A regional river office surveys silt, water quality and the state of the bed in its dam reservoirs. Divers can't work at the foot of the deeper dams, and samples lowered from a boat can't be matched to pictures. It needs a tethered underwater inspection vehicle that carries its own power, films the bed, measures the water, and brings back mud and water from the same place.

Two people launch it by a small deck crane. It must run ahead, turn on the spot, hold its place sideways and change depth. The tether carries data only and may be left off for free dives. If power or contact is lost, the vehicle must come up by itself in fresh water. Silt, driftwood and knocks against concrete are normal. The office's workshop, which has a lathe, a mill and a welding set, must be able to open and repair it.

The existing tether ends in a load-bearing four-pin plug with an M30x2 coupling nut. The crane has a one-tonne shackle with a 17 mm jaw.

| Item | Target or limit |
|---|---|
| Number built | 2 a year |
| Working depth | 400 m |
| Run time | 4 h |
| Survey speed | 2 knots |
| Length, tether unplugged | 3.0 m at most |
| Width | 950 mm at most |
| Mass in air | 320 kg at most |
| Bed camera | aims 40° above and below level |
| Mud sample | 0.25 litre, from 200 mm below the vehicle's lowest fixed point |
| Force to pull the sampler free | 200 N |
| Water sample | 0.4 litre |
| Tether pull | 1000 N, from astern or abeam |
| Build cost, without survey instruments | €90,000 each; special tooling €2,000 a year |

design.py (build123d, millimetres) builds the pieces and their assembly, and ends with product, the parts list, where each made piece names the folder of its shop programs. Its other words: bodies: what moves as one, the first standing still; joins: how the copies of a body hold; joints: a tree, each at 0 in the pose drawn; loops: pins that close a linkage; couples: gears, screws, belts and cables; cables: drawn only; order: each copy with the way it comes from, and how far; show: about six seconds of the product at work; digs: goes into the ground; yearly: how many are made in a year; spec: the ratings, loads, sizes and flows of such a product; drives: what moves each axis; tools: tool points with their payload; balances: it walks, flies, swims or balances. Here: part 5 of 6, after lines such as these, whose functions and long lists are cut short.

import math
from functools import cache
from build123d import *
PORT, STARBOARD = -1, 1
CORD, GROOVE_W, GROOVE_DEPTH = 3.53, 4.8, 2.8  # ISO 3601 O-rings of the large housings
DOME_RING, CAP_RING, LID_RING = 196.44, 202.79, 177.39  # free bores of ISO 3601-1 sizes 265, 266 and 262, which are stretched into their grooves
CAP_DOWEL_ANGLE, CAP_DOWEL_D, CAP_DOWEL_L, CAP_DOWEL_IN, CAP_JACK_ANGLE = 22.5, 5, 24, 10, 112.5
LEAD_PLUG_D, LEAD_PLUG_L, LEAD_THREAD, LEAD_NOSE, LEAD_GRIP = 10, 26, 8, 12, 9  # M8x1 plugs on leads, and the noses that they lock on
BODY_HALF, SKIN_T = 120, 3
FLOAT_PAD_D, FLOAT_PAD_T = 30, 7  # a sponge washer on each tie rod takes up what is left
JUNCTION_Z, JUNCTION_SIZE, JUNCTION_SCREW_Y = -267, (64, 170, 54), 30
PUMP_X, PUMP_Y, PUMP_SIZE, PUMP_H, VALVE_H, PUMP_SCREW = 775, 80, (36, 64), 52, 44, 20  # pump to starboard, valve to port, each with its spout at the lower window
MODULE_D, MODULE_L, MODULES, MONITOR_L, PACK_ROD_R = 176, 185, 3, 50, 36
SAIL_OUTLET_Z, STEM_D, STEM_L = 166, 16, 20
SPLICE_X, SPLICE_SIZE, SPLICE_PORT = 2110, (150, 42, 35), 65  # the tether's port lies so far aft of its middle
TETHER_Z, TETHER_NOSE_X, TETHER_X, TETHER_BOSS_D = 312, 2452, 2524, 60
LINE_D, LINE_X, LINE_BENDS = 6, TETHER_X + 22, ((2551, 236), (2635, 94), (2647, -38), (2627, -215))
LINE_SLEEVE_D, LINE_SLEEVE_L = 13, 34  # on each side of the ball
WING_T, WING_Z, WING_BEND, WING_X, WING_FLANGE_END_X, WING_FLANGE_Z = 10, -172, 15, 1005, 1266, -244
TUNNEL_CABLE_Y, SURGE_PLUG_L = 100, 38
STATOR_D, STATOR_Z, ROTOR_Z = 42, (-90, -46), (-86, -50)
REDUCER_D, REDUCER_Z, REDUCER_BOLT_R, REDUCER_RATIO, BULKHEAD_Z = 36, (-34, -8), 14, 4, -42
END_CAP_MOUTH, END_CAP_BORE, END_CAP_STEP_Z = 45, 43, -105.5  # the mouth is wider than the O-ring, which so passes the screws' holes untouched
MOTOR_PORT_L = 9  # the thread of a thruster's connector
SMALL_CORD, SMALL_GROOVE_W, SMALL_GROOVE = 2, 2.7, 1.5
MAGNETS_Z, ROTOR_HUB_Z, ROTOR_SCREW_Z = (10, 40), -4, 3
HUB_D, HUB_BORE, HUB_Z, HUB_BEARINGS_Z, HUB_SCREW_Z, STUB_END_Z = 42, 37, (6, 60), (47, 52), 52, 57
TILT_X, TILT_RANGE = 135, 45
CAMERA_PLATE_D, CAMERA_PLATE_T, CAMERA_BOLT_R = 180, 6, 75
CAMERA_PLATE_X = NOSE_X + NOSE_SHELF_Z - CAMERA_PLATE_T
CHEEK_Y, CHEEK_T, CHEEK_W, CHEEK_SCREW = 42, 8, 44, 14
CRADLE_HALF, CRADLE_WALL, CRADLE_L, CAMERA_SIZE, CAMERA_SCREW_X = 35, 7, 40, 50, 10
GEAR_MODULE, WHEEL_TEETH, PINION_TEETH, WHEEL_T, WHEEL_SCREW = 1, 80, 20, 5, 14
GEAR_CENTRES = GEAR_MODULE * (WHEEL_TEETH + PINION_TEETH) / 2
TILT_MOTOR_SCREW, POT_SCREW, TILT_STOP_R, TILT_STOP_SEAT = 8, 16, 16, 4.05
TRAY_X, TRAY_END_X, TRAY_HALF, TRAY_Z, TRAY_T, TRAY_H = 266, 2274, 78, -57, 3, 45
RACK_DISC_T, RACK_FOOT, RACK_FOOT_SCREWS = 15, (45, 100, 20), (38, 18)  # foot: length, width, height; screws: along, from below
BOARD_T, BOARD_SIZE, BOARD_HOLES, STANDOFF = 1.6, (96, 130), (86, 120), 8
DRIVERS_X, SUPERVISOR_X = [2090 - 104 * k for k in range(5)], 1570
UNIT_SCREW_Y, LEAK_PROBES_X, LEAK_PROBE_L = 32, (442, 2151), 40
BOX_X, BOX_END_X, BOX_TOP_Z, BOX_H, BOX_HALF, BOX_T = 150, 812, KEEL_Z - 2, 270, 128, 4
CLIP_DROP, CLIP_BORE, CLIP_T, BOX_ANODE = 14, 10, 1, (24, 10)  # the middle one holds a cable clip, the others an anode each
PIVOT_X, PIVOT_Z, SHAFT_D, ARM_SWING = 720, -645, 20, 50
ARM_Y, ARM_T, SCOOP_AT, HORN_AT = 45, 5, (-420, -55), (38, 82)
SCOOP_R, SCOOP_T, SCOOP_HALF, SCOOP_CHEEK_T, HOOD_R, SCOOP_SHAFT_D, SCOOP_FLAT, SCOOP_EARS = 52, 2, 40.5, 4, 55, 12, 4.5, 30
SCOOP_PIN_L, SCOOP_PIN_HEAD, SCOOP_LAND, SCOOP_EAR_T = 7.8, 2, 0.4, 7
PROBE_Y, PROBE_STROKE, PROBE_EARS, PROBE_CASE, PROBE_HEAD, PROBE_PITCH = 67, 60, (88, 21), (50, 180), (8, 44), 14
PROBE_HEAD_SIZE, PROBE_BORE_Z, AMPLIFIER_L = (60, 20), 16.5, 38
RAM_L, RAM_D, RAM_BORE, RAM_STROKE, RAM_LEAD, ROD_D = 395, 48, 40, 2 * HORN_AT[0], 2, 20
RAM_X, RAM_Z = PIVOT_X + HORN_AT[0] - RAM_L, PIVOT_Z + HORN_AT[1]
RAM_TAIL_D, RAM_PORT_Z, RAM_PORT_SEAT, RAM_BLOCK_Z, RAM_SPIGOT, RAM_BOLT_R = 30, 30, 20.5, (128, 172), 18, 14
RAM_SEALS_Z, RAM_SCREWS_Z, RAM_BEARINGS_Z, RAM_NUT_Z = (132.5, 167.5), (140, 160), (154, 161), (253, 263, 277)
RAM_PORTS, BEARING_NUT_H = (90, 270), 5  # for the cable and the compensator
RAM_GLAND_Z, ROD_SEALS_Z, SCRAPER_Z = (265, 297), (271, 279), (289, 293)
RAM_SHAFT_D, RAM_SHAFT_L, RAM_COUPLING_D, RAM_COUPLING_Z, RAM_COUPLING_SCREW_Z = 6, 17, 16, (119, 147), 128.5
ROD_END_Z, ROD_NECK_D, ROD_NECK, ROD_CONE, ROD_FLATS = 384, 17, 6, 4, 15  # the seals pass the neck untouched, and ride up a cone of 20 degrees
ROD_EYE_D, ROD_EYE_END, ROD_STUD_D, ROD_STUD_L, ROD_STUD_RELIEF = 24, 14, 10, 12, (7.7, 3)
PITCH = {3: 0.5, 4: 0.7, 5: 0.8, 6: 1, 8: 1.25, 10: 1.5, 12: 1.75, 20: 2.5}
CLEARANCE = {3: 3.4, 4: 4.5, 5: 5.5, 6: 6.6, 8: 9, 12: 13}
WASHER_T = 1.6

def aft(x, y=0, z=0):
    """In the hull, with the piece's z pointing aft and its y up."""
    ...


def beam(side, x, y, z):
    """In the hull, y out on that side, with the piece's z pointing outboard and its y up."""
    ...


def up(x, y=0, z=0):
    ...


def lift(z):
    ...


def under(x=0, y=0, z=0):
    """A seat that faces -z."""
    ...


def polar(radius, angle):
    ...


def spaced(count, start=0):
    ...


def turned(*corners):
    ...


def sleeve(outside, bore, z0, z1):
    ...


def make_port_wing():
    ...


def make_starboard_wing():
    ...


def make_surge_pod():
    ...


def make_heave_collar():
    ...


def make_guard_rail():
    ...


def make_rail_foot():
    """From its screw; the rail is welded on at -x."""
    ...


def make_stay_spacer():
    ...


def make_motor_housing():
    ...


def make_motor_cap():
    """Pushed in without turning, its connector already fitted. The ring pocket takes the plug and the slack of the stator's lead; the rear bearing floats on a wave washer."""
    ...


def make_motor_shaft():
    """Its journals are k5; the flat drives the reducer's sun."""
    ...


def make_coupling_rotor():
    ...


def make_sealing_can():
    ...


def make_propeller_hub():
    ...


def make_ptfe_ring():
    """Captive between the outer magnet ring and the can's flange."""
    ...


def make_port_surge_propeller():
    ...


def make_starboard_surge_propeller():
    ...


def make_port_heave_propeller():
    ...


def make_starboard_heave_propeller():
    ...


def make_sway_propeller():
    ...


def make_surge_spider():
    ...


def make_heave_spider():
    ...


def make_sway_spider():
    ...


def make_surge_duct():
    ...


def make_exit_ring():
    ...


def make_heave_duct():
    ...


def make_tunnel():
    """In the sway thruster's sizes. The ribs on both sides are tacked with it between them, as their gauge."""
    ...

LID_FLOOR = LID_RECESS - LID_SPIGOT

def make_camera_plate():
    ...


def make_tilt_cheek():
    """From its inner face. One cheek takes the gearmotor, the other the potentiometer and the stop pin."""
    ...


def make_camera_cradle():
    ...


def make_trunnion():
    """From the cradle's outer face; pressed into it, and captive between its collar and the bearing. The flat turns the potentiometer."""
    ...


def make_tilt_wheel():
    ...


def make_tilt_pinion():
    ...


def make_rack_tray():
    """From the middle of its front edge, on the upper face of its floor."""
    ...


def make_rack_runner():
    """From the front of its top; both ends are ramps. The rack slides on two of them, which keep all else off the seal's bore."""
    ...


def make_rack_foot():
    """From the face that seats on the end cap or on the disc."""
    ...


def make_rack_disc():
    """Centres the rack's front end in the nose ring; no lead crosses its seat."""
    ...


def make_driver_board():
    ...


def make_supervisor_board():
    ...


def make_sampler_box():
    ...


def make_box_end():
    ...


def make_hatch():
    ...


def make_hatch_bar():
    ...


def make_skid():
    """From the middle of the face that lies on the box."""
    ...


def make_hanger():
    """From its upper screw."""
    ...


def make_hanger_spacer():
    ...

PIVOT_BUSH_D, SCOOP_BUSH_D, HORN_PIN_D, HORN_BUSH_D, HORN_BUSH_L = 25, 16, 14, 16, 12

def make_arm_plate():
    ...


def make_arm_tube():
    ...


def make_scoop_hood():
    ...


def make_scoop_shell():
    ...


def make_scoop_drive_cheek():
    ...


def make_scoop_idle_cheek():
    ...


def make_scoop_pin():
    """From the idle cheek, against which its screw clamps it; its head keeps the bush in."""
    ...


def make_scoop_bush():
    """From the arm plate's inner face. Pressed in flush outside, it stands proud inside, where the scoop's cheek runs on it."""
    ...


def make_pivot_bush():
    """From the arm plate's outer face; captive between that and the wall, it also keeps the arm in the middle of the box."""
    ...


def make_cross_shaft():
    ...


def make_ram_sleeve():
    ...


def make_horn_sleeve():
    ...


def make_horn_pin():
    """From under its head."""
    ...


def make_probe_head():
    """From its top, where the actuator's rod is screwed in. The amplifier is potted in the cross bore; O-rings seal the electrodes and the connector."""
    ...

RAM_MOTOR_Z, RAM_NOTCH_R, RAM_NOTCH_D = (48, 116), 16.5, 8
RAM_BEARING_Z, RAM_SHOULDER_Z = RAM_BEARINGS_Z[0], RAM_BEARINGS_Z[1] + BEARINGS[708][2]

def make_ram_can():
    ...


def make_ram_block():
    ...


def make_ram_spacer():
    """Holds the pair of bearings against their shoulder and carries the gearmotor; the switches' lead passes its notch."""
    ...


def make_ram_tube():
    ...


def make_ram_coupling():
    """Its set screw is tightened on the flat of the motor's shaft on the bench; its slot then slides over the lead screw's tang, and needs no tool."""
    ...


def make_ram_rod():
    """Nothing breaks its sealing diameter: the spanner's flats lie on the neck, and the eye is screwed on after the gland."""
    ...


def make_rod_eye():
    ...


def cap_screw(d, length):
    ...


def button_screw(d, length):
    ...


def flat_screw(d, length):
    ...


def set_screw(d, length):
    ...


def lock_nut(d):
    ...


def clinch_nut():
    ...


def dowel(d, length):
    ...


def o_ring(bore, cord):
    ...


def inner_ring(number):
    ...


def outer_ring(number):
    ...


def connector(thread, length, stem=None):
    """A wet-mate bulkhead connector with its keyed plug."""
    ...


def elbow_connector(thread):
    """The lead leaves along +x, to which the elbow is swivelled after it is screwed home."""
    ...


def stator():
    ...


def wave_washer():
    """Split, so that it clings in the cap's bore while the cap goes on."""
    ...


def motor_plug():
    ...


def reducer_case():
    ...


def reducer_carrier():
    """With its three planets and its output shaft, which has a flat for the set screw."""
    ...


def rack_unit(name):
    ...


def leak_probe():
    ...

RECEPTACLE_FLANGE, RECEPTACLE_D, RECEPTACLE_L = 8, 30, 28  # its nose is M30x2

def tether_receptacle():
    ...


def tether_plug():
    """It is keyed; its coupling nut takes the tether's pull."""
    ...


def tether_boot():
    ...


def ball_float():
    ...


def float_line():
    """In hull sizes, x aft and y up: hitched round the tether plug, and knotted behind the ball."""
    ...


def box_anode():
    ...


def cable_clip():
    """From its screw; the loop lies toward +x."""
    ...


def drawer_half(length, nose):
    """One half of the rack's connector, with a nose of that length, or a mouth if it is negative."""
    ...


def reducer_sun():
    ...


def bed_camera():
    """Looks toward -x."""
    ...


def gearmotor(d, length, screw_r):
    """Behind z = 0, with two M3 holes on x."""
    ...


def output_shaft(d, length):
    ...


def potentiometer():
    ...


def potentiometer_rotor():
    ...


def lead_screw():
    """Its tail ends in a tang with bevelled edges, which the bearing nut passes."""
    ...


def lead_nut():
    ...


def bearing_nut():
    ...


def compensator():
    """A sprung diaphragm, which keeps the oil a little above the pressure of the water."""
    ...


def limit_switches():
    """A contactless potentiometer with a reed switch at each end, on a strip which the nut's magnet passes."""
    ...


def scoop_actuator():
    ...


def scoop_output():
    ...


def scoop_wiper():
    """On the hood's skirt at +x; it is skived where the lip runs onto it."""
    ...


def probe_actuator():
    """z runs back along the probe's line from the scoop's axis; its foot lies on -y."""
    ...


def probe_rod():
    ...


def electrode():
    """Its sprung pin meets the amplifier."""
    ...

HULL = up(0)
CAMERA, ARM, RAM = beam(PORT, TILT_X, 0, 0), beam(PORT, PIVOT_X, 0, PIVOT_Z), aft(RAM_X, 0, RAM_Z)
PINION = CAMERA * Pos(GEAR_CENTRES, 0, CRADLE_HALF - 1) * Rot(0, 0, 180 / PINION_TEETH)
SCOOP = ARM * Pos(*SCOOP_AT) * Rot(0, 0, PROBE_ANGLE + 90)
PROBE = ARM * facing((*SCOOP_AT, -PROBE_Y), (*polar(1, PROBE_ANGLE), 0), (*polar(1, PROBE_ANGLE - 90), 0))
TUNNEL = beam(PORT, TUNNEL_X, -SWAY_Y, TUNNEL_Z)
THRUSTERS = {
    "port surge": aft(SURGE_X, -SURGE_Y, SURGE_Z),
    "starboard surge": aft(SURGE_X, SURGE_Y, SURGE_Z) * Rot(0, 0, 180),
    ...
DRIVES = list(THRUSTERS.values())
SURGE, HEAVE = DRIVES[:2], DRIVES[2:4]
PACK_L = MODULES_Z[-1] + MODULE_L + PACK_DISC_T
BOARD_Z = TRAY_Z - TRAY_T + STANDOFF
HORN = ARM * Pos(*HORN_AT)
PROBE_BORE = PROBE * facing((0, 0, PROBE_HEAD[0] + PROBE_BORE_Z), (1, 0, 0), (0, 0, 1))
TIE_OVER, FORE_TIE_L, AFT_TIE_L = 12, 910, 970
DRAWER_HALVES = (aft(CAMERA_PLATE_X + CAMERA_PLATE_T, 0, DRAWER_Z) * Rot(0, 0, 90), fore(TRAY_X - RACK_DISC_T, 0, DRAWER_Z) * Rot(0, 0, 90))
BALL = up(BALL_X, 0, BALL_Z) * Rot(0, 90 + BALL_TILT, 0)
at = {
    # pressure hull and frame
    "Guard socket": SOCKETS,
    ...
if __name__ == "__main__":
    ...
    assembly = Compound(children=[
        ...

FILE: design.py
        aft(TETHER_X, 0, TETHER_Z) * tether_receptacle(),  # Tether receptacle-1
        aft(TETHER_X, 0, TETHER_Z) * tether_plug(),  # Tether plug-1
        aft(TETHER_X, 0, TETHER_Z) * tether_boot(),  # Tether boot-1
        beam(PORT, 0, 0, 0) * float_line(),  # Float line-1
        BALL * ball_float(),  # Ball float-1
        *[p * sleeve(LINE_SLEEVE_D, LINE_D + 0.1, 0, LINE_SLEEVE_L) for p in at["Line sleeve"]],  # Line sleeve
        up(WING_X, -BODY_HALF, WING_Z) * make_port_wing(),  # Port wing-1
        up(WING_X, BODY_HALF, WING_Z) * make_starboard_wing(),  # Starboard wing-1
        *[p * button_screw(6, 25) for p in at["Wing screw"]],  # Wing screw
        *[p * make_surge_pod() for p in at["Surge pod"]],  # Surge pod
        *[p * make_heave_collar() for p in at["Heave collar"]],  # Heave collar
        *[p * cap_screw(5, 25) for p in at["Collar screw"]],  # Collar screw
        *[p * cap_screw(5, 16) for p in at["Pinch screw"]],  # Pinch screw
        *[p * make_guard_rail() for p in at["Guard rail"]],  # Guard rail
        *[p * make_rail_foot() for p in at["Rail foot"]],  # Rail foot
        *[p * button_screw(6, 16) for p in at["Rail screw"]],  # Rail screw
        *[p * make_stay_spacer() for p in at["Stay spacer"]],  # Stay spacer
        *[p * button_screw(6, 20) for p in at["Rail stay screw"]],  # Rail stay screw
        *[p * make_motor_housing() for p in DRIVES],  # Motor housing
        *[p * make_motor_cap() for p in DRIVES],  # Motor cap
        *[p * o_ring(END_CAP_BORE - 2 * SMALL_GROOVE, SMALL_CORD) for p in at["Motor cap seal"]],  # Motor cap seal
        *[p * flat_screw(3, 8) for p in at["Motor cap screw"]],  # Motor cap screw
        *[p * motor_plug() for p in at["Motor plug"]],  # Motor plug
        *[p * wave_washer() for p in DRIVES],  # Wave washer
        *[p * stator() for p in DRIVES],  # Motor stator
        *[p * sleeve(36, 26, STATOR_Z[0] - 3, STATOR_Z[0]) for p in DRIVES],  # Hall ring
        *[p * sleeve(21, 8.05, *ROTOR_Z) for p in DRIVES],  # Motor rotor
        *[p * make_motor_shaft() for p in DRIVES],  # Motor shaft
        *[p * inner_ring(685) for p in at["Motor bearing inner ring"]],  # Motor bearing inner ring
        *[p * outer_ring(685) for p in at["Motor bearing outer ring"]],  # Motor bearing outer ring
        *[p * reducer_case() for p in DRIVES],  # Reducer case
        *[p * reducer_sun() for p in DRIVES],  # Reducer sun
        *[p * reducer_carrier() for p in DRIVES],  # Reducer carrier
        *[p * cap_screw(3, 14) for p in at["Reducer screw"]],  # Reducer screw
        *[p * make_coupling_rotor() for p in DRIVES],  # Coupling rotor
        *[p * set_screw(4, 8) for p in at["Rotor screw"]],  # Rotor screw
        *[p * sleeve(26, 20, *MAGNETS_Z) for p in DRIVES],  # Inner magnet ring
        *[p * make_sealing_can() for p in DRIVES],  # Sealing can
        *[p * o_ring(REDUCER_D - 2 * SMALL_GROOVE, SMALL_CORD) for p in at["Can seal"]],  # Can seal
        *[p * cap_screw(4, 25) for p in at["Can screw"]],  # Can screw
        *[p * make_propeller_hub() for p in DRIVES],  # Propeller hub
        *[p * turned((31, MAGNETS_Z[0]), (HUB_BORE - 0.05, MAGNETS_Z[0]), (HUB_BORE - 0.05, MAGNETS_Z[1], 0.5), (31, MAGNETS_Z[1])) for p in DRIVES],  # Outer magnet ring
        *[p * make_ptfe_ring() for p in DRIVES],  # PTFE ring
        *[p * inner_ring(6800) for p in at["Hub bearing inner ring"]],  # Hub bearing inner ring
        *[p * outer_ring(6800) for p in at["Hub bearing outer ring"]],  # Hub bearing outer ring
        *[p * sleeve(13, 5.3, 0, 1.2) for p in at["Hub washer"]],  # Hub washer
        *[p * button_screw(5, 8) for p in at["Hub screw"]],  # Hub screw
        DRIVES[0] * make_port_surge_propeller(),  # Port surge propeller-1
        DRIVES[1] * make_starboard_surge_propeller(),  # Starboard surge propeller-1
        DRIVES[2] * make_port_heave_propeller(),  # Port heave propeller-1
        DRIVES[3] * make_starboard_heave_propeller(),  # Starboard heave propeller-1
        DRIVES[4] * make_sway_propeller(),  # Sway propeller-1
        *[p * flat_screw(3, 8) for p in at["Propeller screw"]],  # Propeller screw
        *[p * connector(12, SURGE_PLUG_L, MOTOR_PORT_L) for p in at["Surge connector"]],  # Surge connector
        *[p * elbow_connector(12) for p in at["Thruster elbow"]],  # Thruster elbow
        *[p * elbow_connector(10) for p in at["Elbow connector"]],  # Elbow connector
        *[p * make_surge_spider() for p in at["Surge spider"]],  # Surge spider
        *[p * make_heave_spider() for p in at["Heave spider"]],  # Heave spider
        at["Sway spider"][0] * make_sway_spider(),  # Sway spider-1
        *[p * make_surge_duct() for p in SURGE],  # Surge duct
        *[p * make_exit_ring() for p in SURGE],  # Exit ring
        *[p * make_heave_duct() for p in HEAVE],  # Heave duct
        TUNNEL * make_tunnel(),  # Tunnel-1
        *[p * flat_screw(4, 35) for p in at["Surge duct screw"]],  # Surge duct screw
        *[p * flat_screw(4, 12) for p in at["Exit ring screw"]],  # Exit ring screw
        *[p * flat_screw(4, 20) for p in at["Heave duct screw"]],  # Heave duct screw
        *[p * flat_screw(4, 20) for p in at["Tunnel spider screw"]],  # Tunnel spider screw
        *[p * flat_screw(6, 20) for p in at["Tunnel screw"]],  # Tunnel screw
        aft(CAMERA_PLATE_X) * make_camera_plate(),  # Camera plate-1
        *[p * cap_screw(5, 16) for p in at["Camera plate screw"]],  # Camera plate screw
        *[p * make_tilt_cheek() for p in at["Tilt cheek"]],  # Tilt cheek
        *[p * cap_screw(4, 16) for p in at["Cheek screw"]],  # Cheek screw
        *[p * inner_ring(688) for p in at["Tilt bearing inner ring"]],  # Tilt bearing inner ring
        *[p * outer_ring(688) for p in at["Tilt bearing outer ring"]],  # Tilt bearing outer ring
        CAMERA * make_camera_cradle(),  # Camera cradle-1
        *[p * make_trunnion() for p in at["Trunnion"]],  # Trunnion
        CAMERA * bed_camera(),  # Bed camera-1
        *[p * button_screw(4, 12) for p in at["Camera screw"]],  # Camera screw
        CAMERA * under(0, -TILT_STOP_R, CRADLE_WALL - CRADLE_HALF) * dowel(4, 20),  # Tilt stop pin-1
        CAMERA * lift(CRADLE_HALF) * make_tilt_wheel(),  # Tilt wheel-1
        *[p * flat_screw(3, 12) for p in at["Wheel screw"]],  # Wheel screw
        PINION * make_tilt_pinion(),  # Tilt pinion-1
        at["Pinion screw"][0] * set_screw(3, 5),  # Pinion screw-1
        CAMERA * under(GEAR_CENTRES, 0, CHEEK_Y + CHEEK_T) * Rot(0, 0, 90) * gearmotor(22, 38, TILT_MOTOR_SCREW),  # Tilt gearmotor-1
        PINION * under(z=CHEEK_Y + CHEEK_T + 1 - CRADLE_HALF) * Rot(0, 0, 180) * output_shaft(4, 24),  # Tilt gearmotor shaft-1
        *[p * flat_screw(3, 12) for p in at["Tilt motor screw"]],  # Tilt motor screw
        CAMERA * under(z=-CHEEK_Y - CHEEK_T) * Rot(0, 0, 90) * potentiometer(),  # Potentiometer-1
        CAMERA * under(z=-CHEEK_Y - CHEEK_T) * potentiometer_rotor(),  # Potentiometer rotor-1
        *[p * button_screw(3, 8) for p in at["Potentiometer screw"]],  # Potentiometer screw
        up(TRAY_X + 1, 0, TRAY_Z) * make_rack_tray(),  # Rack tray-1
        aft(TRAY_X - RACK_DISC_T) * make_rack_disc(),  # Rack disc-1
        *[p * make_rack_runner() for p in at["Rack runner"]],  # Rack runner
        *[p * button_screw(4, 12) for p in at["Runner screw"]],  # Runner screw
        *[p * make_rack_foot() for p in at["Rack foot"]],  # Rack foot
        *[p * cap_screw(6, 55) for p in at["Rack foot screw"]],  # Rack foot screw
        *[p * cap_screw(6, 60) for p in at["Rack disc screw"]],  # Rack disc screw
        DRAWER_HALVES[0] * drawer_half(20, -10),  # Drawer socket-1
        DRAWER_HALVES[1] * drawer_half(14, 10),  # Drawer plug-1
        *[p * button_screw(3, 10) for p in at["Drawer screw"]],  # Drawer screw
        *[p * button_screw(5, 12) for p in at["Tray screw"]],  # Tray screw
        *[p * sleeve(4.2, 3, 0, STANDOFF) for p in at["Standoff"]],  # Standoff
        *[p * make_driver_board() for p in at["Driver board"]],  # Driver board
        up(SUPERVISOR_X, 0, BOARD_Z) * make_supervisor_board(),  # Supervisor board-1
        *[p * button_screw(3, 8) for p in at["Board screw"]],  # Board screw
        at["Contactor"][0] * rack_unit("Contactor"),  # Contactor-1
        at["Converter 24 V"][0] * rack_unit("Converter 24 V"),  # Converter 24 V-1
        at["Converter 12 V"][0] * rack_unit("Converter 12 V"),  # Converter 12 V-1
        at["Converter 5 V"][0] * rack_unit("Converter 5 V"),  # Converter 5 V-1
        at["Computer"][0] * rack_unit("Computer"),  # Computer-1
        at["Video recorder"][0] * rack_unit("Video recorder"),  # Video recorder-1
        at["Sonar processor"][0] * rack_unit("Sonar processor"),  # Sonar processor-1
        at["Radio and GPS receiver"][0] * rack_unit("Radio and GPS receiver"),  # Radio and GPS receiver-1
        at["Attitude sensor"][0] * rack_unit("Attitude sensor"),  # Attitude sensor-1
        *[p * leak_probe() for p in at["Leak probe"]],  # Leak probe
        HULL * make_sampler_box(),  # Sampler box-1
        aft(BOX_END_X - 2 * BOX_T, 0, BOX_TOP_Z) * make_box_end(),  # Box end-1
        *[p * make_hanger() for p in at["Hanger"]],  # Hanger
        *[p * make_hanger_spacer() for p in at["Hanger spacer"]],  # Hanger spacer
        *[p * button_screw(6, 35) for p in at["Hanger bolt"]],  # Hanger bolt
        *[p * button_screw(6, 16) for p in at["Hanger screw"]],  # Hanger screw
        *[p * lock_nut(6) for p in at["Hanger nut"]],  # Hanger nut
        *[p * clinch_nut() for p in at["Hatch nut"]],  # Hatch nut
        *[p * make_hatch() for p in at["Hatch"]],  # Hatch
        *[p * make_hatch_bar() for p in at["Hatch bar"]],  # Hatch bar
        *[p * button_screw(5, 20) for p in at["Hatch bar screw"]],  # Hatch bar screw
        *[p * button_screw(5, 10) for p in at["Hatch screw"]],  # Hatch screw
        *[p * make_skid() for p in at["Skid"]],  # Skid
        *[p * button_screw(6, 20) for p in at["Skid screw"]],  # Skid screw
        *[p * box_anode() for p in at["Box anode"]],  # Box anode
        *[p * button_screw(5, 12) for p in at["Box anode screw"]],  # Box anode screw
        *[p * cable_clip() for p in at["Cable clip"]],  # Cable clip
        *[p * button_screw(5, 16) for p in at["Clip screw"]],  # Clip screw
        *[p * lock_nut(5) for p in at["Clip nut"]],  # Clip nut
        *[p * button_screw(5, 8) for p in at["Arm clip screw"]],  # Arm clip screw
        *[p * make_cross_shaft() for p in at["Cross shaft"]],  # Cross shaft
        *[p * button_screw(8, 20) for p in at["Shaft screw"]],  # Shaft screw
        *[p * make_ram_sleeve() for p in at["Ram sleeve"]],  # Ram sleeve
        *[p * make_arm_plate() for p in at["Arm plate"]],  # Arm plate
        *[p * make_arm_tube() for p in at["Arm tube"]],  # Arm tube
        SCOOP * make_scoop_hood(),  # Scoop hood-1
        *[p * scoop_wiper() for p in at["Scoop wiper"]],  # Scoop wiper
        *[p * make_pivot_bush() for p in at["Pivot bush"]],  # Pivot bush
        *[p * make_scoop_bush() for p in at["Scoop bush"]],  # Scoop bush
        HORN * lift(ARM_Y + ARM_T) * make_horn_pin(),  # Horn pin-1
        *[p * make_horn_sleeve() for p in at["Horn sleeve"]],  # Horn sleeve
        HORN * sleeve(HORN_BUSH_D + 0.04, HORN_PIN_D, -HORN_BUSH_L / 2, HORN_BUSH_L / 2),  # Horn bush-1
        at["Horn screw"][0] * lift(-WASHER_T) * sleeve(18, 6.4, 0, WASHER_T),  # Horn washer-1
        at["Horn screw"][0] * button_screw(6, 12),  # Horn screw-1
        SCOOP * make_scoop_shell(),  # Scoop shell-1
        SCOOP * lift(SCOOP_HALF) * make_scoop_drive_cheek(),  # Scoop drive cheek-1
        SCOOP * lift(-SCOOP_HALF - SCOOP_CHEEK_T) * make_scoop_idle_cheek(),  # Scoop idle cheek-1
        at["Scoop pin"][0] * make_scoop_pin(),  # Scoop pin-1
        at["Scoop pin"][0] * lift(SCOOP_PIN_L) * button_screw(6, 20),  # Scoop pin screw-1
        SCOOP * lift(-SCOOP_HALF) * lock_nut(6),  # Scoop pin nut-1
        SCOOP * lift(ARM_Y + ARM_T) * Rot(0, 0, 90) * scoop_actuator(),  # Scoop actuator-1
        SCOOP * lift(ARM_Y + ARM_T) * scoop_output(),  # Scoop actuator shaft-1
        *[p * cap_screw(5, 12) for p in at["Scoop drive screw"]],  # Scoop drive screw
        PROBE * probe_actuator(),  # Probe actuator-1
        PROBE * probe_rod(),  # Probe actuator rod-1
        *[p * cap_screw(5, 12) for p in at["Probe drive screw"]],  # Probe drive screw
        PROBE * lift(PROBE_HEAD[1]) * make_probe_head(),  # Probe head-1
        PROBE_BORE * sleeve(8.9, 0, -AMPLIFIER_L / 2, AMPLIFIER_L / 2),  # Probe amplifier-1
        *[p * electrode() for p in at["Electrode"]],  # Electrode
        RAM * make_ram_can(),  # Ram can-1
        RAM * make_ram_block(),  # Ram block-1
        RAM * make_ram_tube(),  # Ram tube-1
        RAM * make_ram_rod(),  # Ram rod-1
        RAM * make_rod_eye(),  # Rod eye-1
        RAM * make_ram_spacer(),  # Ram spacer-1
        RAM * lift(RAM_MOTOR_Z[1]) * gearmotor(36, RAM_MOTOR_Z[1] - RAM_MOTOR_Z[0], RAM_BOLT_R),  # Ram gearmotor-1
        RAM * lift(RAM_MOTOR_Z[1]) * output_shaft(RAM_SHAFT_D, RAM_SHAFT_L),  # Ram gearmotor shaft-1
        RAM * make_ram_coupling(),  # Ram coupling-1
        at["Coupling screw"][0] * set_screw(4, 5),  # Coupling screw-1
        *[p * inner_ring(708) for p in at["Ram bearing inner ring"]],  # Ram bearing inner ring
        *[p * outer_ring(708) for p in at["Ram bearing outer ring"]],  # Ram bearing outer ring
        RAM * bearing_nut(),  # Bearing nut-1
        at["Compensator"][0] * compensator(),  # Compensator-1

        RAM * lead_screw(),  # Lead screw-1
        RAM * lead_nut(),  # Lead nut-1
        RAM * limit_switches(),  # Limit switches-1
        *[p * o_ring(RAM_BORE - 2 * SMALL_GROOVE, SMALL_CORD) for p in at["Ram seal"]],  # Ram seal
        *[p * o_ring(ROD_D + 2 * SMALL_GROOVE - 2 * SMALL_CORD, SMALL_CORD) for p in at["Rod seal"]],  # Rod seal
        RAM * sleeve(ROD_D + 5, ROD_D - 0.8, SCRAPER_Z[0] + 0.5, SCRAPER_Z[1] - 0.5),  # Rod scraper-1
        *[p * flat_screw(3, 8) for p in at["Ram screw"]],  # Ram screw
        *[p * cap_screw(3, 60) for p in at["Ram motor screw"]],  # Ram motor screw
    ])

# ---------------------------------------------------------------- product

YELLOW, BLUE, BLACK, SILVER, STEEL, ROPE = "#f2b818 paint", "#4a86a8 paint", "black paint", "aluminium", "stainless steel", "#d9a79c plastic"
ANODISED = "#1d1e21 anodised"
BAR, SHEET, INOX, ACETAL = "aluminium 6061-T6", "aluminium 5052-H32", "stainless steel 316", "acetal (POM)"


def made(material, finish, *names, **more):
    return {name: {"folder": name.lower().replace(" ", "_"), "material": material, "finish": finish, **more} for name in names}


def standard(code, *names, finish=STEEL):
    return {name: {"bought": code, "material": INOX, "finish": finish} for name in names}


def seal(bore, cord, *names):
    return {name: {"bought": f"ORING {bore:g}x{cord:g}", "material": "rubber NBR", "finish": "black rubber"} for name in names}


def unit(code, finish, grams, *threads, **more):
    return {"bought": code, "finish": finish, "grams": grams, **({"threads": list(threads)} if threads else {}), **more}


def thread(male, d, z0, z1, pitch=None, x=0, y=0):
    return {"male": male, "d": d, "pitch": pitch or PITCH[d], "from": [x, y, z0], "to": [x, y, z1]}


def base_threads(d, pitch):
    return [thread(False, d, 0, 14, y=way * pitch) for way in (-1, 1)]


MOTOR, REDUCER = "frameless brushless motor 42 x 44, 48 V 280 W, with Hall sensors", "planetary reducer 36 mm, 4:1"
TILT_MOTOR, RAM_MOTOR = "geared DC motor 22 mm, 12 V 1 W, 14 rpm, 0.2 N m", "geared DC motor 36 mm, 24 V 30 W, 130 rpm, 1.5 N m"
SCOOP_DRIVE, PROBE_DRIVE = "subsea rotary actuator 24 V 6 W, 5 N m, with potentiometer", "subsea linear actuator 24 V 3 W, 60 mm, 50 N, with potentiometer"
SONDE, LEAD_SCREW, POT = "water quality sonde 12 V, seven electrodes, with guard", "lead screw Tr10x2 with machined end, bronze nut and magnet", "hollow-shaft potentiometer 10k, 8 mm D bore"
COUPLING = "magnet coupling, two rings of eight neodymium magnets, 26/20 and 37/31 x 30, 8.5 N m"
RAM_BEARING = "angular-contact ball bearing 708 A, 8 x 22 x 7, 30 degrees, matched back to back"  # each bears 4 kN along its axis; a stalled ram gives 1.9
TETHER_END = "load-bearing wet-mate tether plug, 4 pins, 2 kN, with coupling nut M30x2 and bend restrictor"
THRUSTER_PINS = "3 pins 20 A and 5 signal pins"
PORT_THREAD, MOTOR_PORT_THREAD, PLUG_THREAD = thread(True, 12, 0, -12, 1.5), thread(True, 12, 0, -MOTOR_PORT_L, 1.5), thread(False, LEAD_THREAD, 0, LEAD_GRIP, 1)
STEM_THREADS = thread(True, 12, 0, -STEM_L), thread(True, LEAD_THREAD, -STEM_L, -STEM_L - LEAD_NOSE, 1)
RACK_RATINGS = {
    "Contactor": ("contactor 48 V 60 A, 24 V coil, with precharge resistor and fuse block", 650),
    "Converter 24 V": ("isolated DC/DC converter 48 V to 24 V 300 W", 900),
    "Converter 12 V": ("isolated DC/DC converter 48 V to 12 V 100 W", 400),
    "Converter 5 V": ("isolated DC/DC converter 48 V to 5 V 50 W", 350),
    "Computer": ("PC/104 computer 5 V 20 W with serial ports and tether modem", 2300),
    "Video recorder": ("two-channel video recorder 12 V 12 W, with a fused 12 V output for each camera", 1900),
    "Sonar processor": ("sonar and Doppler log processor 24 V 15 W, with fused 24 V ports for sounder, log and transponder", 2000),
    "Radio and GPS receiver": ("radio modem, video transmitter and GPS receiver 12 V 10 W, with a coax socket for each", 1200),
    "Attitude sensor": ("attitude sensor and compass 12 V 3 W", 900),
}

# Screws are A4 and go in with threadlocker unless they have a lock nut; so do the lead nut, the rod eye and the probe's rod.
# Wet stainless lies on aluminium with barrier paste between. Each housing is pressure-tested empty to 5 MPa, and vacuum-tested whenever it is closed.
pieces = {
    **made(BAR, YELLOW, "Hull tube", "Nose ring", "Tail ring", "Guard socket", "Rail", "Tether socket", "Surge pod"),
    **made(SHEET, YELLOW, "Lifting lug", "Bow rib", "Rib", "Saddle", "Stern rib", "Shelf", "Switch plate", "Sail frame", "Tether cheek", "Stern cover", "Port wing", "Starboard wing", "Box end", "Hatch"),
    **made(SHEET, YELLOW, "Fore skin", "Aft skin", "Sampler box"),
    **made("PA12", YELLOW, "Bow cover", "Stern fairing"),
    **made("ABS", YELLOW, "Port sail half", "Starboard sail half"),
    **made("acrylic", "clear", "Dome"),
    **made(BAR, SILVER, "Dome retainer", "End cap", "Battery tube", "Battery lid", "Rack foot", "Tilt cheek", "Camera cradle"),
    **made(SHEET, SILVER, "Rack tray", "Camera plate"),
    **made(BAR, ANODISED, "Motor housing", "Propeller hub", "Heave collar", "Exit ring", "Tunnel", "Surge spider", "Heave spider", "Sway spider", "Ram block", "Ram can", "Ram tube", "Ram spacer",
           "Probe head", "Motor cap"),
    **made("ABS", BLUE, "Surge duct", "Heave duct", inside=BLACK),
    **made(INOX, STEEL, "Bail", "Bail eye", "Guard rail", "Rail foot", "Battery strap", "Magnet bracket", "Sealing can", "Motor shaft", "Trunnion", "Hanger", "Hanger spacer", "Cross shaft", "Horn pin",
           "Arm plate", "Arm tube", "Scoop hood", "Scoop shell", "Scoop drive cheek", "Scoop idle cheek", "Scoop pin", "Ram rod", "Rod eye", "Ram coupling", "Trim weight", "Stay spacer"),
    **made(INOX, "dark grey paint", "Guard hoop"),
    **made("free-cutting steel 11SMnPb30", "zinc steel", "Coupling rotor"),
    **made("mild steel S235", BLACK, "Drop weight"),
    **made("brass C360", "brass", "Tilt pinion"),
    **made(ACETAL, "white plastic", "Tilt wheel", "Rack disc", "Pivot bush", "Scoop bush", "Ram sleeve", "Horn sleeve", "Rack runner", "Pack disc"),
    **made(ACETAL, "black plastic", "Instrument clamp", "Float sleeve", "Window sleeve", "Hatch bar", "Skid"),
    **made("PTFE", "white plastic", "PTFE ring"),
    **made("PA12", "black plastic", *[f"{name.capitalize()} propeller" for name in THRUSTERS]),
    **made("foam", "dark grey paint", "Full float", "Top float", "Window float", "Shelf float", "Keel float", "Sonde float", "Sail float", "Cover float", "Fairing float"),  # rigid closed-cell PVC foam of 0.3 g/cm3 (HCP70 class: works to 450 m, crushes at 7 MPa), sealed all over with epoxy
    **made("FR4", "green plastic", "Driver board", "Supervisor board"),
    **standard("ISO4762 M3x14", "Reducer screw"), **standard("ISO4762 M3x60", "Ram motor screw"),
    **standard("ISO4762 M4x16", "Cheek screw"), **standard("ISO4762 M4x25", "Can screw"),
    **standard("ISO4762 M5x12", "Scoop drive screw", "Probe drive screw", "Keel sensor screw", "Pump screw"),
    **standard("ISO4762 M5x16", "Bow unit screw", "Camera plate screw", "Pinch screw", "Release unit screw"), **standard("ISO4762 M5x20", "Anode screw"),
    **standard("ISO4762 M5x25", "Lid screw", "Collar screw", "Lid anode screw"), **standard("ISO4762 M5x30", "Dome screw"),
    **standard("ISO4762 M6x12", "Bracket screw", "Magnet screw"), **standard("ISO4762 M6x25", "Bottle clamp screw", "Trim screw"),
    **standard("ISO4762 M6x30", "Junction screw", "Sonde clamp screw"), **standard("ISO4762 M6x20", "Strap screw"), **standard("ISO4762 M6x40", "Cap screw", "Bow trim screw"),
    **standard("ISO4762 M6x55", "Rack foot screw"), **standard("ISO4762 M6x60", "Rack disc screw"),
    **standard("ISO4762 M8x20", "Fairing screw"), **standard("ISO4762 M12x55", "Bail bolt"),
    **standard("ISO7380 M3x8", "Board screw", "Potentiometer screw"), **standard("ISO7380 M3x10", "Drawer screw"),
    **standard("ISO7380 M4x10", "Latch screw", "Keeper screw"), **standard("ISO7380 M4x12", "Camera screw", "Runner screw"),
    **standard("ISO7380 M5x8", "Hub screw", "Arm clip screw"), **standard("ISO7380 M5x10", "Hatch screw"), **standard("ISO7380 M5x12", "Tray screw", "Box anode screw"),
    **standard("ISO7380 M5x16", "Clip screw"), **standard("ISO7380 M5x20", "Hatch bar screw"),
    **standard("ISO7380 M6x12", "Horn screw"), **standard("ISO7380 M6x16", "Skin screw", "Bow screw", "Hanger screw", "Rail screw"),
    **standard("ISO7380 M6x20", "Rail stay screw", "Skid screw", "Scoop pin screw"), **standard("ISO7380 M6x25", "Sail screw", "Wing screw"), **standard("ISO7380 M6x35", "Hanger bolt"),
    **standard("ISO7380 M8x20", "Shaft screw"),
    **standard("ISO10642 M3x8", "Propeller screw", "Ram screw", "Motor cap screw"), **standard("ISO10642 M3x12", "Wheel screw", "Tilt motor screw"),
    **standard("ISO10642 M4x12", "Exit ring screw"), **standard("ISO10642 M4x20", "Heave duct screw", "Tunnel spider screw"), **standard("ISO10642 M4x35", "Surge duct screw"),
    **standard("ISO10642 M6x20", "Tunnel screw"), **standard("ISO10642 M6x25", "Sail top screw", finish=YELLOW),
    **standard("ISO4026 M3x5", "Pinion screw"), **standard("ISO4026 M4x5", "Coupling screw"), **standard("ISO4026 M4x8", "Rotor screw"), **standard("ISO4026 M6x10", "Guard screw"),
    **standard("ISO10511 M4", "Keeper nut"), **standard("ISO7040 M5", "Clip nut"), **standard("ISO7040 M6", "Pack nut", "Hanger nut", "Scoop pin nut"), **standard("ISO7040 M8", "Tie nut"), **standard("ISO7040 M12", "Bail nut"),
    **standard(f"ROD M8x{FORE_TIE_L}", "Fore tie rod"), **standard(f"ROD M8x{AFT_TIE_L}", "Aft tie rod"), **standard(f"ROD M6x{PACK_L + 25}", "Pack rod"),
    **standard("ISO7089 M6", "Bow washer", "Sail washer", "Strap washer"), **standard("ISO7089 M8", "Fairing washer"),
    **standard("washer DIN 9021 M6", "Horn washer", "Pack washer"), **standard("washer DIN 9021 M8", "Tie washer"), **standard("washer 5.3 x 13 x 1.2", "Hub washer"),
    **standard("ISO2338 4x20", "Tilt stop pin"), **standard(f"ISO2338 {CAP_DOWEL_D}x{CAP_DOWEL_L}", "Cap dowel"), **standard("CLINCH M5", "Hatch nut"), **standard("STANDOFF M3x8", "Standoff"),
    **standard("BEARING 685", "Motor bearing inner ring", "Motor bearing outer ring"), **standard("BEARING 688", "Tilt bearing inner ring", "Tilt bearing outer ring"),
    **standard("BEARING 6800", "Hub bearing inner ring", "Hub bearing outer ring"),  # with ceramic balls, as they run in water
    **seal(DOME_RING, CORD, "Dome seal"), **seal(CAP_RING, CORD, "Cap seal"), **seal(LID_RING, CORD, "Lid seal"),
    **seal(40, SMALL_CORD, "Motor cap seal"), **seal(33, SMALL_CORD, "Can seal"), **seal(37, SMALL_CORD, "Ram seal"), **seal(19, SMALL_CORD, "Rod seal"),
    "Ram bearing inner ring": unit(RAM_BEARING, STEEL, 4, material="bearing steel 100Cr6"),
    "Ram bearing outer ring": unit(RAM_BEARING, STEEL, 8, material="bearing steel 100Cr6"),
    "Wave washer": unit("split wave washer, clinging in an 11 mm bore, 1.1 free, 8 N at 0.8", STEEL, 0.1, material="stainless spring steel 301", flexible=True),
    "Horn bush": unit("plain bush 14 x 16 x 12, bronze with PTFE lining", "brass", 5, material="phosphor bronze"),
    "Scoop wiper": unit("polyester felt strip 10 x 1.5, 90 long", "grey plastic", 0.5, material="felt"),
    "Cable clip": unit("P-clip 10 mm", "black plastic", 1, material="PA6"),
    "Rod scraper": unit("rod scraper 20 x 25 x 3", "black rubber", 1, material="rubber NBR"),
    "Grommet": unit("grommet 32 / 24 for 3 mm sheet", "black rubber", 3, material="rubber EPDM"),
    "Cover grommet": unit("edge trim for 2 mm sheet, 190 long", "black rubber", 4, material="rubber EPDM"),
    "Edge trim": unit("edge trim for 3 mm sheet, 210 long", "black rubber", 4, material="rubber EPDM"),
    "Drawer socket": unit("floating drawer connector, socket, 12 ways and one coax", "black plastic", 25, material="PBT-GF30"),
    "Drawer plug": unit("floating drawer connector, plug, 12 ways and one coax", "black plastic", 25, material="PBT-GF30"),
    "Saddle liner": unit("rubber strip 30 x 5, 610 long", "black rubber", 110, material="rubber EPDM"),
    "Float pad": unit(f"open-cell sponge washer {FLOAT_PAD_D} / {CLEARANCE[8]} x {FLOAT_PAD_T}", "black rubber", 1, material="foam"),  # it floods, so depth doesn't flatten it
    "Latch": unit("over-centre draw latch clip, stainless", STEEL, 45, material=INOX),
    "Keeper": unit("keeper of a draw latch, stainless", STEEL, 6, material=INOX),
    "Anode": unit("bare magnesium anode for fresh water, 70 x 28 x 15", SILVER, 48, material="magnesium AZ63"),
    "Box anode": unit("bare magnesium anode for fresh water, 24 x 10, M5", SILVER, 8, thread(False, 5, 0, BOX_ANODE[1]), material="magnesium AZ63"),
    "Cap connector": unit("wet-mate bulkhead connector M12x1.5, 600 m, 8 pins 10 A, with plug", "black rubber", 70, thread(True, 12, 0, -10.6, 1.5), material=INOX),
    "Thruster connector": unit(f"wet-mate bulkhead connector M12x1.5, 600 m, {THRUSTER_PINS}, with plug", "black rubber", 70, thread(True, 12, 0, -10.6, 1.5), material=INOX),
    "Bow connector": unit("wet-mate bulkhead connector M16x1.5, 600 m, 21 pins 5 A, with plug", "black rubber", 110, thread(True, 16, 0, -13.8, 1.5), material=INOX),
    "Sail connector": unit("hybrid bulkhead connector M16x1.5, 600 m, three 50 ohm coax contacts and 6 pins, with plug", "black rubber", 110, thread(True, 16, 0, -13.8, 1.5), material=INOX),
    "Motor plug": unit(f"keyed plug and socket, {THRUSTER_PINS}", "white plastic", 3, material="PA6"),
    "Battery connector": unit("wet-mate bulkhead connector M12x1.5, 600 m, 40 A, with plug", "black rubber", 70, thread(True, 12, 0, -10.6, 1.5), material=INOX),
    "Surge connector": unit(f"short wet-mate bulkhead connector M12x1.5, 600 m, {THRUSTER_PINS}, with plug", "black rubber", 65, MOTOR_PORT_THREAD, material=INOX),
    "Thruster elbow": unit(f"wet-mate elbow connector M12x1.5, 600 m, {THRUSTER_PINS}", "black rubber", 45, MOTOR_PORT_THREAD, material=INOX),
    "Elbow connector": unit("wet-mate elbow connector M10x1, 600 m, 8 pins 10 A", "black rubber", 35, thread(True, 10, 0, -9, 1), material=INOX),
    "Depth sensor": unit("pressure sensor 50 bar, 12 V, M12x1.5", STEEL, 60, PORT_THREAD, material=INOX),
    "Vent plug": unit("vent and pressure-relief plug M12x1.5 with O-ring", STEEL, 25, PORT_THREAD, material=INOX),
    "Purge plug": unit("blanking plug M12x1.5 with O-ring", STEEL, 25, PORT_THREAD, material=INOX),
    "Stop switch": unit("magnetic stop switch 24 V 1 A, M12x1.5, 600 m", STEEL, 25, PORT_THREAD, material=INOX),
    "Stop plug": unit("moulded cable plug M8x1, 3 pins 3 A", "black plastic", 5, PLUG_THREAD, material="PA6"),
    "Stop socket": unit("panel socket M8x1, 3 pins 3 A", "chrome", 6, thread(True, LEAD_THREAD, 0, -CAMERA_PLATE_T, 1), thread(True, LEAD_THREAD, LEAD_NOSE - LEAD_GRIP - 1, LEAD_NOSE, 1), material="brass C360"),
    "Main switch": unit("subsea rotary switch 60 V 1 A, M12x1.5, 600 m", "black plastic", 60, PORT_THREAD, material=INOX),
    "Main switch nut": unit("thin nut ISO 8675 M12x1.5", STEEL, 8, thread(False, 12, 0, 6, 1.5), material=INOX),
    "Leak probe": unit("leak probe 5 V, with a terminal for sensing cable", "grey plastic", 12, material="ABS"),
    "Lamp": unit("subsea halogen lamp 24 V 50 W with glass port", "chrome", 520, material=INOX),
    "Microscope camera": unit("subsea microscope camera 12 V 4 W with flat port", "#7d948e paint", 750, material=BAR),
    "Obstacle sounder": unit("obstacle sounder 200 kHz, 24 V 3 W", "#7d948e paint", 600, material=BAR),
    "Terrain sounder": unit("sub-bottom sounder 24 V 10 W", BLACK, 850, material=BAR),
    "Doppler log": unit("Doppler velocity log 24 V 8 W", BLACK, 2400, material=BAR),
    "Junction box": unit("oil-filled junction box, ten wet-mate ports", BLACK, 1100, *base_threads(6, JUNCTION_SCREW_Y), material=BAR),
    "Water bottle": unit("flow-through sample bottle 0.5 l, with two hose nipples", "light grey plastic", 900, material="PVC"),  # its mass is with the water, as it dives full
    "Sample pump": unit("subsea peristaltic pump 24 V 5 W, 0.5 l/min, reversible", "light grey plastic", 260, *base_threads(5, PUMP_SCREW), material=ACETAL),
    "Sample valve": unit("subsea solenoid valve 24 V 4 W, normally shut", "light grey plastic", 200, *base_threads(5, PUMP_SCREW), material=ACETAL),
    "Water sonde": unit(SONDE, "dark grey plastic", 2300, material="PVC"),
    "Sonde guard": unit(SONDE, STEEL, 550, material=INOX),
    "Electrode": unit("sediment electrode 8 x 50 with O-ring, for temperature, pH or redox", STEEL, 15, thread(True, 8, 0, -8, 0.75), material=INOX),
    "Probe amplifier": unit("three-channel electrode amplifier 24 V 0.3 W, with RS-485 output", "black plastic", 4, material="PBT-GF30"),
    "Battery module": unit("lithium-ion module 48 V 19 Ah, 13 cells, with protection and thermistor", "blue plastic", 8600, material="ABS"),
    "Cell monitor": unit("battery monitor with main fuse 48 V 40 A, solid-state main switch, precharge and leak probe", "black plastic", 450, material="ABS"),
    "Release unit": unit("subsea ballast release controller with its own 24 V cells, heartbeat input, dive timer and depth switch", BLACK, 450, material=BAR),
    "Release magnet": unit("permanent holding magnet 48 x 24, 400 N, with 24 V release coil", STEEL, 360, thread(False, 6, 0, 12), material="stainless steel 430"),
    "Transponder": unit("acoustic transponder 24 V 3 W, with its own reserve cell and a wet-mate socket in its stem", "black rubber", 450, *STEM_THREADS, material=BAR),
    "GPS antenna": unit("pressure-proof GPS antenna 5 V, with a wet-mate coax socket in its stem", "white plastic", 320, *STEM_THREADS, material=BAR),
    "Strobe": unit("strobe beacon with its own cell", "chrome", 160, STEM_THREADS[0], material=BAR),
    "Whip antenna": unit("whip antenna 400 MHz, with a wet-mate coax socket in its stem", "grey paint", 110, *STEM_THREADS, material=INOX),
    "Radio mast": unit("video antenna 1.2 GHz on a glass-fibre mast, with a wet-mate coax socket in its stem", "dark grey paint", 260, *STEM_THREADS, material=INOX),
    "Cable splice": unit("moulded breakout of a hybrid cable: three coax and three pairs, one of them to a wet-mate socket", "black plastic", 280, thread(True, LEAD_THREAD, 0, LEAD_NOSE, 1, SPLICE_PORT), material="PVC"),
    "Antenna plug": unit("wet-mate coax plug 50 ohm, 600 m, with locking sleeve M8x1", STEEL, 8, PLUG_THREAD, material=INOX),
    "Sail plug": unit("wet-mate cable plug, 600 m, 4 pins 3 A, with locking sleeve M8x1", STEEL, 8, PLUG_THREAD, material=INOX),
    "Tether receptacle": unit("load-bearing wet-mate receptacle M20, 600 m, 4 pins, 2 kN, with a lead, and a blanking cap for free dives", "chrome", 190,
                              thread(True, 20, 0, -15), thread(True, RECEPTACLE_D, RECEPTACLE_FLANGE, RECEPTACLE_L, 2), material=INOX),
    "Tether plug": unit(TETHER_END, "chrome", 330, thread(False, RECEPTACLE_D, RECEPTACLE_FLANGE, RECEPTACLE_L + 3, 2), material=INOX),
    "Tether boot": unit(TETHER_END, "black rubber", 170, material="rubber CR"),
    "Float line": unit("polyester cord 6 mm", ROPE, 24, material="fabric"),
    "Line sleeve": unit(f"rubber chafe sleeve {LINE_D} x {LINE_SLEEVE_D}, {LINE_SLEEVE_L} long", "black rubber", 4, material="rubber EPDM"),
    "Ball float": unit("net float 92 mm", "#f23c22 plastic", 110, material="ABS"),
    "Motor stator": unit(MOTOR, "copper", 270, material="electrical steel M270-35A"),
    "Motor rotor": unit(MOTOR, "blackened steel", 80, material="mild steel S235"),
    "Hall ring": unit(MOTOR, "green plastic", 4, material="FR4"),
    "Reducer case": unit(REDUCER, STEEL, 120, *[thread(False, 3, REDUCER_Z[0], REDUCER_Z[0] + 8, x=way * REDUCER_BOLT_R) for way in (-1, 1)], material="steel C45"),
    "Reducer sun": unit(REDUCER, "blackened steel", 2, material="steel C45"),
    "Reducer carrier": unit(REDUCER, "blackened steel", 55, material="steel C45"),
    "Inner magnet ring": unit(COUPLING, "chrome", 49, material="mild steel S235"),
    "Outer magnet ring": unit(COUPLING, "blackened steel", 70, material="stainless steel 430"),
    "Bed camera": unit("colour zoom camera 12 V 4 W", "dark grey paint", 330, *[{**thread(False, 4, 0, 0), "from": [way * CAMERA_SCREW_X, -CAMERA_SIZE / 2, 0], "to": [way * CAMERA_SCREW_X, 8 - CAMERA_SIZE / 2, 0]} for way in (-1, 1)], material=BAR),
    "Tilt gearmotor": unit(TILT_MOTOR, STEEL, 70, *[thread(False, 3, 0, -8, x=way * TILT_MOTOR_SCREW) for way in (-1, 1)], material="mild steel S235"),
    "Tilt gearmotor shaft": unit(TILT_MOTOR, STEEL, 4, material="steel C45"),
    "Potentiometer": unit(POT, "black plastic", 8, material="PA6-GF30"),
    "Potentiometer rotor": unit(POT, "white plastic", 1, material=ACETAL),
    "Ram gearmotor": unit(RAM_MOTOR, STEEL, 420, *[thread(False, 3, 0, -8, x=way * RAM_BOLT_R) for way in (-1, 1)], material="mild steel S235"),
    "Ram gearmotor shaft": unit(RAM_MOTOR, STEEL, 6, material="steel C45"),
    "Bearing nut": unit("self-locking bearing nut M8x1", STEEL, 4, thread(False, 8, RAM_BEARING_Z - BEARING_NUT_H, RAM_BEARING_Z, 1), material=INOX),
    "Compensator": unit("oil compensator 50 cm3, 0.5 bar, M10x1", "black plastic", 130, thread(True, 10, 0, -9, 1), material=ACETAL),
    "Lead screw": unit(LEAD_SCREW, STEEL, 70, thread(True, 8, RAM_BEARING_Z - BEARING_NUT_H - 1, RAM_BEARING_Z + 2, 1), material=INOX),
    "Lead nut": unit(LEAD_SCREW, "brass", 60, thread(True, 16, *RAM_NUT_Z[:0:-1], 1), material="phosphor bronze"),
    "Limit switches": unit("contactless potentiometer 10k, 80 long, and two reed limit switches 24 V on a strip", "black plastic", 5, material="ABS"),
    "Scoop actuator": unit(SCOOP_DRIVE, BLACK, 330, material=BAR),
    "Scoop actuator shaft": unit(SCOOP_DRIVE, STEEL, 27, material=INOX),
    "Probe actuator": unit(PROBE_DRIVE, BLACK, 260, material=BAR),
    "Probe actuator rod": unit(PROBE_DRIVE, STEEL, 55, thread(True, 6, PROBE_HEAD[1], PROBE_HEAD[1] - 8), material=INOX),
    **{name: unit(code, "grey paint", grams, *base_threads(5, UNIT_SCREW_Y), material=SHEET) for name, (code, grams) in RACK_RATINGS.items()},
}
pieces["Battery lid"]["threads"] = [thread(False, 6, LID_FLOOR, LID_FLOOR + 11, None, *polar(PACK_ROD_R, angle)) for angle in spaced(3, 90)]
pieces["Ram rod"]["threads"] = [thread(False, ROD_STUD_D, ROD_END_Z, ROD_END_Z - ROD_STUD_L - 3), thread(False, 16, RAM_NUT_Z[1], RAM_NUT_Z[1] + 16, 1)]
pieces["Rod eye"]["threads"] = [thread(True, ROD_STUD_D, ROD_END_Z - ROD_STUD_RELIEF[1], ROD_END_Z - ROD_STUD_L)]


# ---------------------------------------------------------------- bodies, joins and joints

FORE, AFT, UP, DOWN = (-1, 0, 0), (1, 0, 0), (0, 0, 1), (0, 0, -1)
TO_PORT, TO_STARBOARD = (0, -1, 0), (0, 1, 0)
OUTBOARD = (TO_PORT, TO_STARBOARD)


def numbers(vector, digits=2):
    return [round(value, digits) + 0 for value in vector]


def spot(frame, *point):
    return numbers((frame * Pos(*point)).position)


def heading(frame, way=UP):
    return numbers((frame * Pos(*way)).position - frame.position, 4)


def copies(*names):
    """Every copy of these pieces."""
    return [f"{name}-{k + 1}" for name in names for k in range(len(at.get(name, [name])))]


def share(k, sets, *names):
    """The copies of these pieces that go into the k-th of so many like sets."""
    return [copy for name in names for size in [len(at[name]) // sets] for copy in copies(name)[k * size:(k + 1) * size]]


def joined(kind, names, *others):
    return [[name, other, kind] for name in names for other in others]


def hinge(name, on, frame, *span, moves=None):
    return {"name": name, "type": "hinge", "on": on, "moves": moves or name, "at": spot(frame, 0, 0, 0), "axis": heading(frame), **({"range": list(span)} if span else {})}


bodies = {
    "hull": ["Hull tube-1"],
    "camera": copies("Camera cradle", "Trunnion", "Bed camera", "Camera screw", "Tilt stop pin", "Tilt wheel", "Wheel screw", "Tilt bearing inner ring", "Potentiometer rotor"),
    "tilt pinion": copies("Tilt pinion", "Pinion screw", "Tilt gearmotor shaft"),
    "arm": copies("Arm plate", "Arm tube", "Scoop hood", "Pivot bush", "Scoop bush", "Horn pin", "Horn washer", "Horn screw", "Horn sleeve", "Scoop wiper",
                  "Scoop actuator", "Scoop drive screw", "Probe actuator", "Probe drive screw", "Arm clip screw") + ["Cable clip-3", "Cable clip-4"],
    "scoop": copies("Scoop shell", "Scoop drive cheek", "Scoop idle cheek", "Scoop pin", "Scoop pin screw", "Scoop pin nut", "Scoop actuator shaft"),
    "probe": [*copies("Probe actuator rod", "Probe head", "Probe amplifier", "Electrode"), "Elbow connector-2"],
    "ram": [*copies("Ram can", "Ram block", "Ram tube", "Ram spacer", "Ram gearmotor", "Ram bearing outer ring", "Limit switches", "Ram seal", "Rod seal", "Rod scraper", "Ram screw", "Ram motor screw"),
            "Elbow connector-1", "Compensator-1"],
    "lead screw": copies("Ram gearmotor shaft", "Ram coupling", "Coupling screw", "Ram bearing inner ring", "Bearing nut", "Lead screw"),
    "ram rod": copies("Ram rod", "Rod eye", "Lead nut", "Horn bush"),
}
joins = [
    *joined("weld", copies("Nose ring", "Tail ring", "Lifting lug", "Rib", "Saddle", "Sail frame"), "Hull tube-1"),
    *joined("weld", copies("Guard socket", "Bow rib"), "Nose ring-1"),
    *joined("weld", copies("Bow rib", "Rib", "Saddle", "Stern rib"), *copies("Rail")),
    *joined("weld", ["Rib-2", "Rib-3"], "Shelf-1"), ["Tether socket-1", "Sail frame-1", "weld"], *joined("weld", copies("Tether cheek"), "Sail frame-1", "Tether socket-1"), ["Switch plate-1", "Rail-2", "weld"],
    *joined("weld", copies("Bail eye"), "Bail-1"),
    *joined("weld", ["Surge pod-1"], "Port wing-1"), *joined("weld", ["Surge pod-2"], "Starboard wing-1"),
    *[join for k in range(2) for join in joined("weld", share(k, 2, "Rail foot"), f"Guard rail-{k + 1}")],
    ["Box end-1", "Sampler box-1", "weld"],
    *joined("weld", copies("Arm tube", "Scoop hood"), *copies("Arm plate")),
    *joined("weld", copies("Scoop drive cheek", "Scoop idle cheek"), "Scoop shell-1"),
    *[[f"{bush}-{k}", f"Arm plate-{k}", "press"] for bush in ("Pivot bush", "Scoop bush") for k in (1, 2)],
    *joined("press", copies("Trunnion"), "Camera cradle-1"), ["Tilt stop pin-1", "Camera cradle-1", "glue"],
    ["Cap dowel-1", "Tail ring-1", "press"], ["Horn bush-1", "Rod eye-1", "press"],
    *joined("press", copies("Standoff"), "Rack tray-1"), *joined("press", copies("Hatch nut"), "Sampler box-1"),
    *[[f"{clamp}-{k + 1}", f"Motor housing-{first + k}", "clamp"] for clamp, first in (("Surge pod", 1), ("Heave collar", 3)) for k in range(2)],
    *[[latch_copy, keeper_copy, "clamp"] for latch_copy, keeper_copy in zip(copies("Latch"), copies("Keeper"))],  # each hooks on and snaps over centre
    *joined("glue", copies("Saddle liner"), "Battery tube-1"),
    ["Keel float-1", "Rib-4", "glue"], ["Keel float-2", "Rib-5", "glue"], ["Sail float-1", "Port sail half-1", "glue"], ["Sail float-2", "Starboard sail half-1", "glue"],
    ["Shelf float-1", "Shelf-1", "glue"], ["Cover float-1", "Stern cover-1", "glue"], *joined("glue", copies("Fairing float"), "Stern fairing-1"), *joined("glue", copies("Sonde float"), "Stern rib-1"),
    *joined("magnet", copies("Release magnet"), "Drop weight-1"),  # they hold without current; a pulse in their coils lets go
    *joined("tie", ["Float line-1"], "Tether plug-1", "Ball float-1"), *joined("glue", copies("Line sleeve"), "Float line-1"),
    *joined("glue", copies("Leak probe"), "Rack tray-1"), ["Cable splice-1", "Sail frame-1", "glue"], ["Limit switches-1", "Ram tube-1", "glue"],
    *joined("glue", copies("Scoop wiper"), "Scoop hood-1"), ["Probe amplifier-1", "Probe head-1", "glue"], ["Cover grommet-1", "Stern cover-1", "glue"],
]
joints = [
    hinge("camera tilt", "hull", CAMERA, -TILT_RANGE, TILT_RANGE, moves="camera"),
    hinge("tilt pinion", "hull", PINION),
    hinge("arm", "hull", ARM, 0, ARM_SWING),
    hinge("scoop", "arm", SCOOP, 0, 180),
    {"name": "probe", "type": "slide", "on": "arm", "moves": "probe", "at": spot(PROBE, 0, 0, PROBE_CASE[0]), "axis": heading(PROBE, DOWN), "range": [0, PROBE_STROKE]},
    hinge("ram swing", "hull", beam(PORT, RAM_X, 0, RAM_Z), -3, 3, moves="ram"),  # no stops of its own: it follows the arm's horn
    {"name": "ram stroke", "type": "slide", "on": "ram", "moves": "ram rod", "at": spot(RAM, 0, 0, RAM_GLAND_Z[1]), "axis": heading(RAM, DOWN), "range": [0, RAM_STROKE + 1]},
    hinge("lead screw", "ram", RAM * lift(RAM_BEARING_Z)),
]
couples = [
    {"follows": "tilt pinion", "drive": "camera tilt", "ratio": -WHEEL_TEETH / PINION_TEETH, "between": ["Tilt pinion-1", "Tilt wheel-1"]},
    {"follows": "lead screw", "drive": "ram stroke", "ratio": 360 / RAM_LEAD, "between": ["Lead screw-1", "Lead nut-1"], "unit": True},
]
drives = [
    {"joint": "camera tilt", "by": ["Tilt gearmotor-1", "Tilt gearmotor shaft-1"], "rated": 0.7, "peak": 1.4, "speed": 20},
    {"joint": "arm", "by": ["Ram gearmotor-1", "Ram gearmotor shaft-1"], "rated": 110, "peak": 125, "speed": 2.7, "brake": True},
    {"joint": "scoop", "by": ["Scoop actuator-1", "Scoop actuator shaft-1"], "rated": 5, "peak": 8, "speed": 45},
    {"joint": "probe", "by": ["Probe actuator-1", "Probe actuator rod-1"], "rated": 50, "peak": 80, "speed": 10},
]
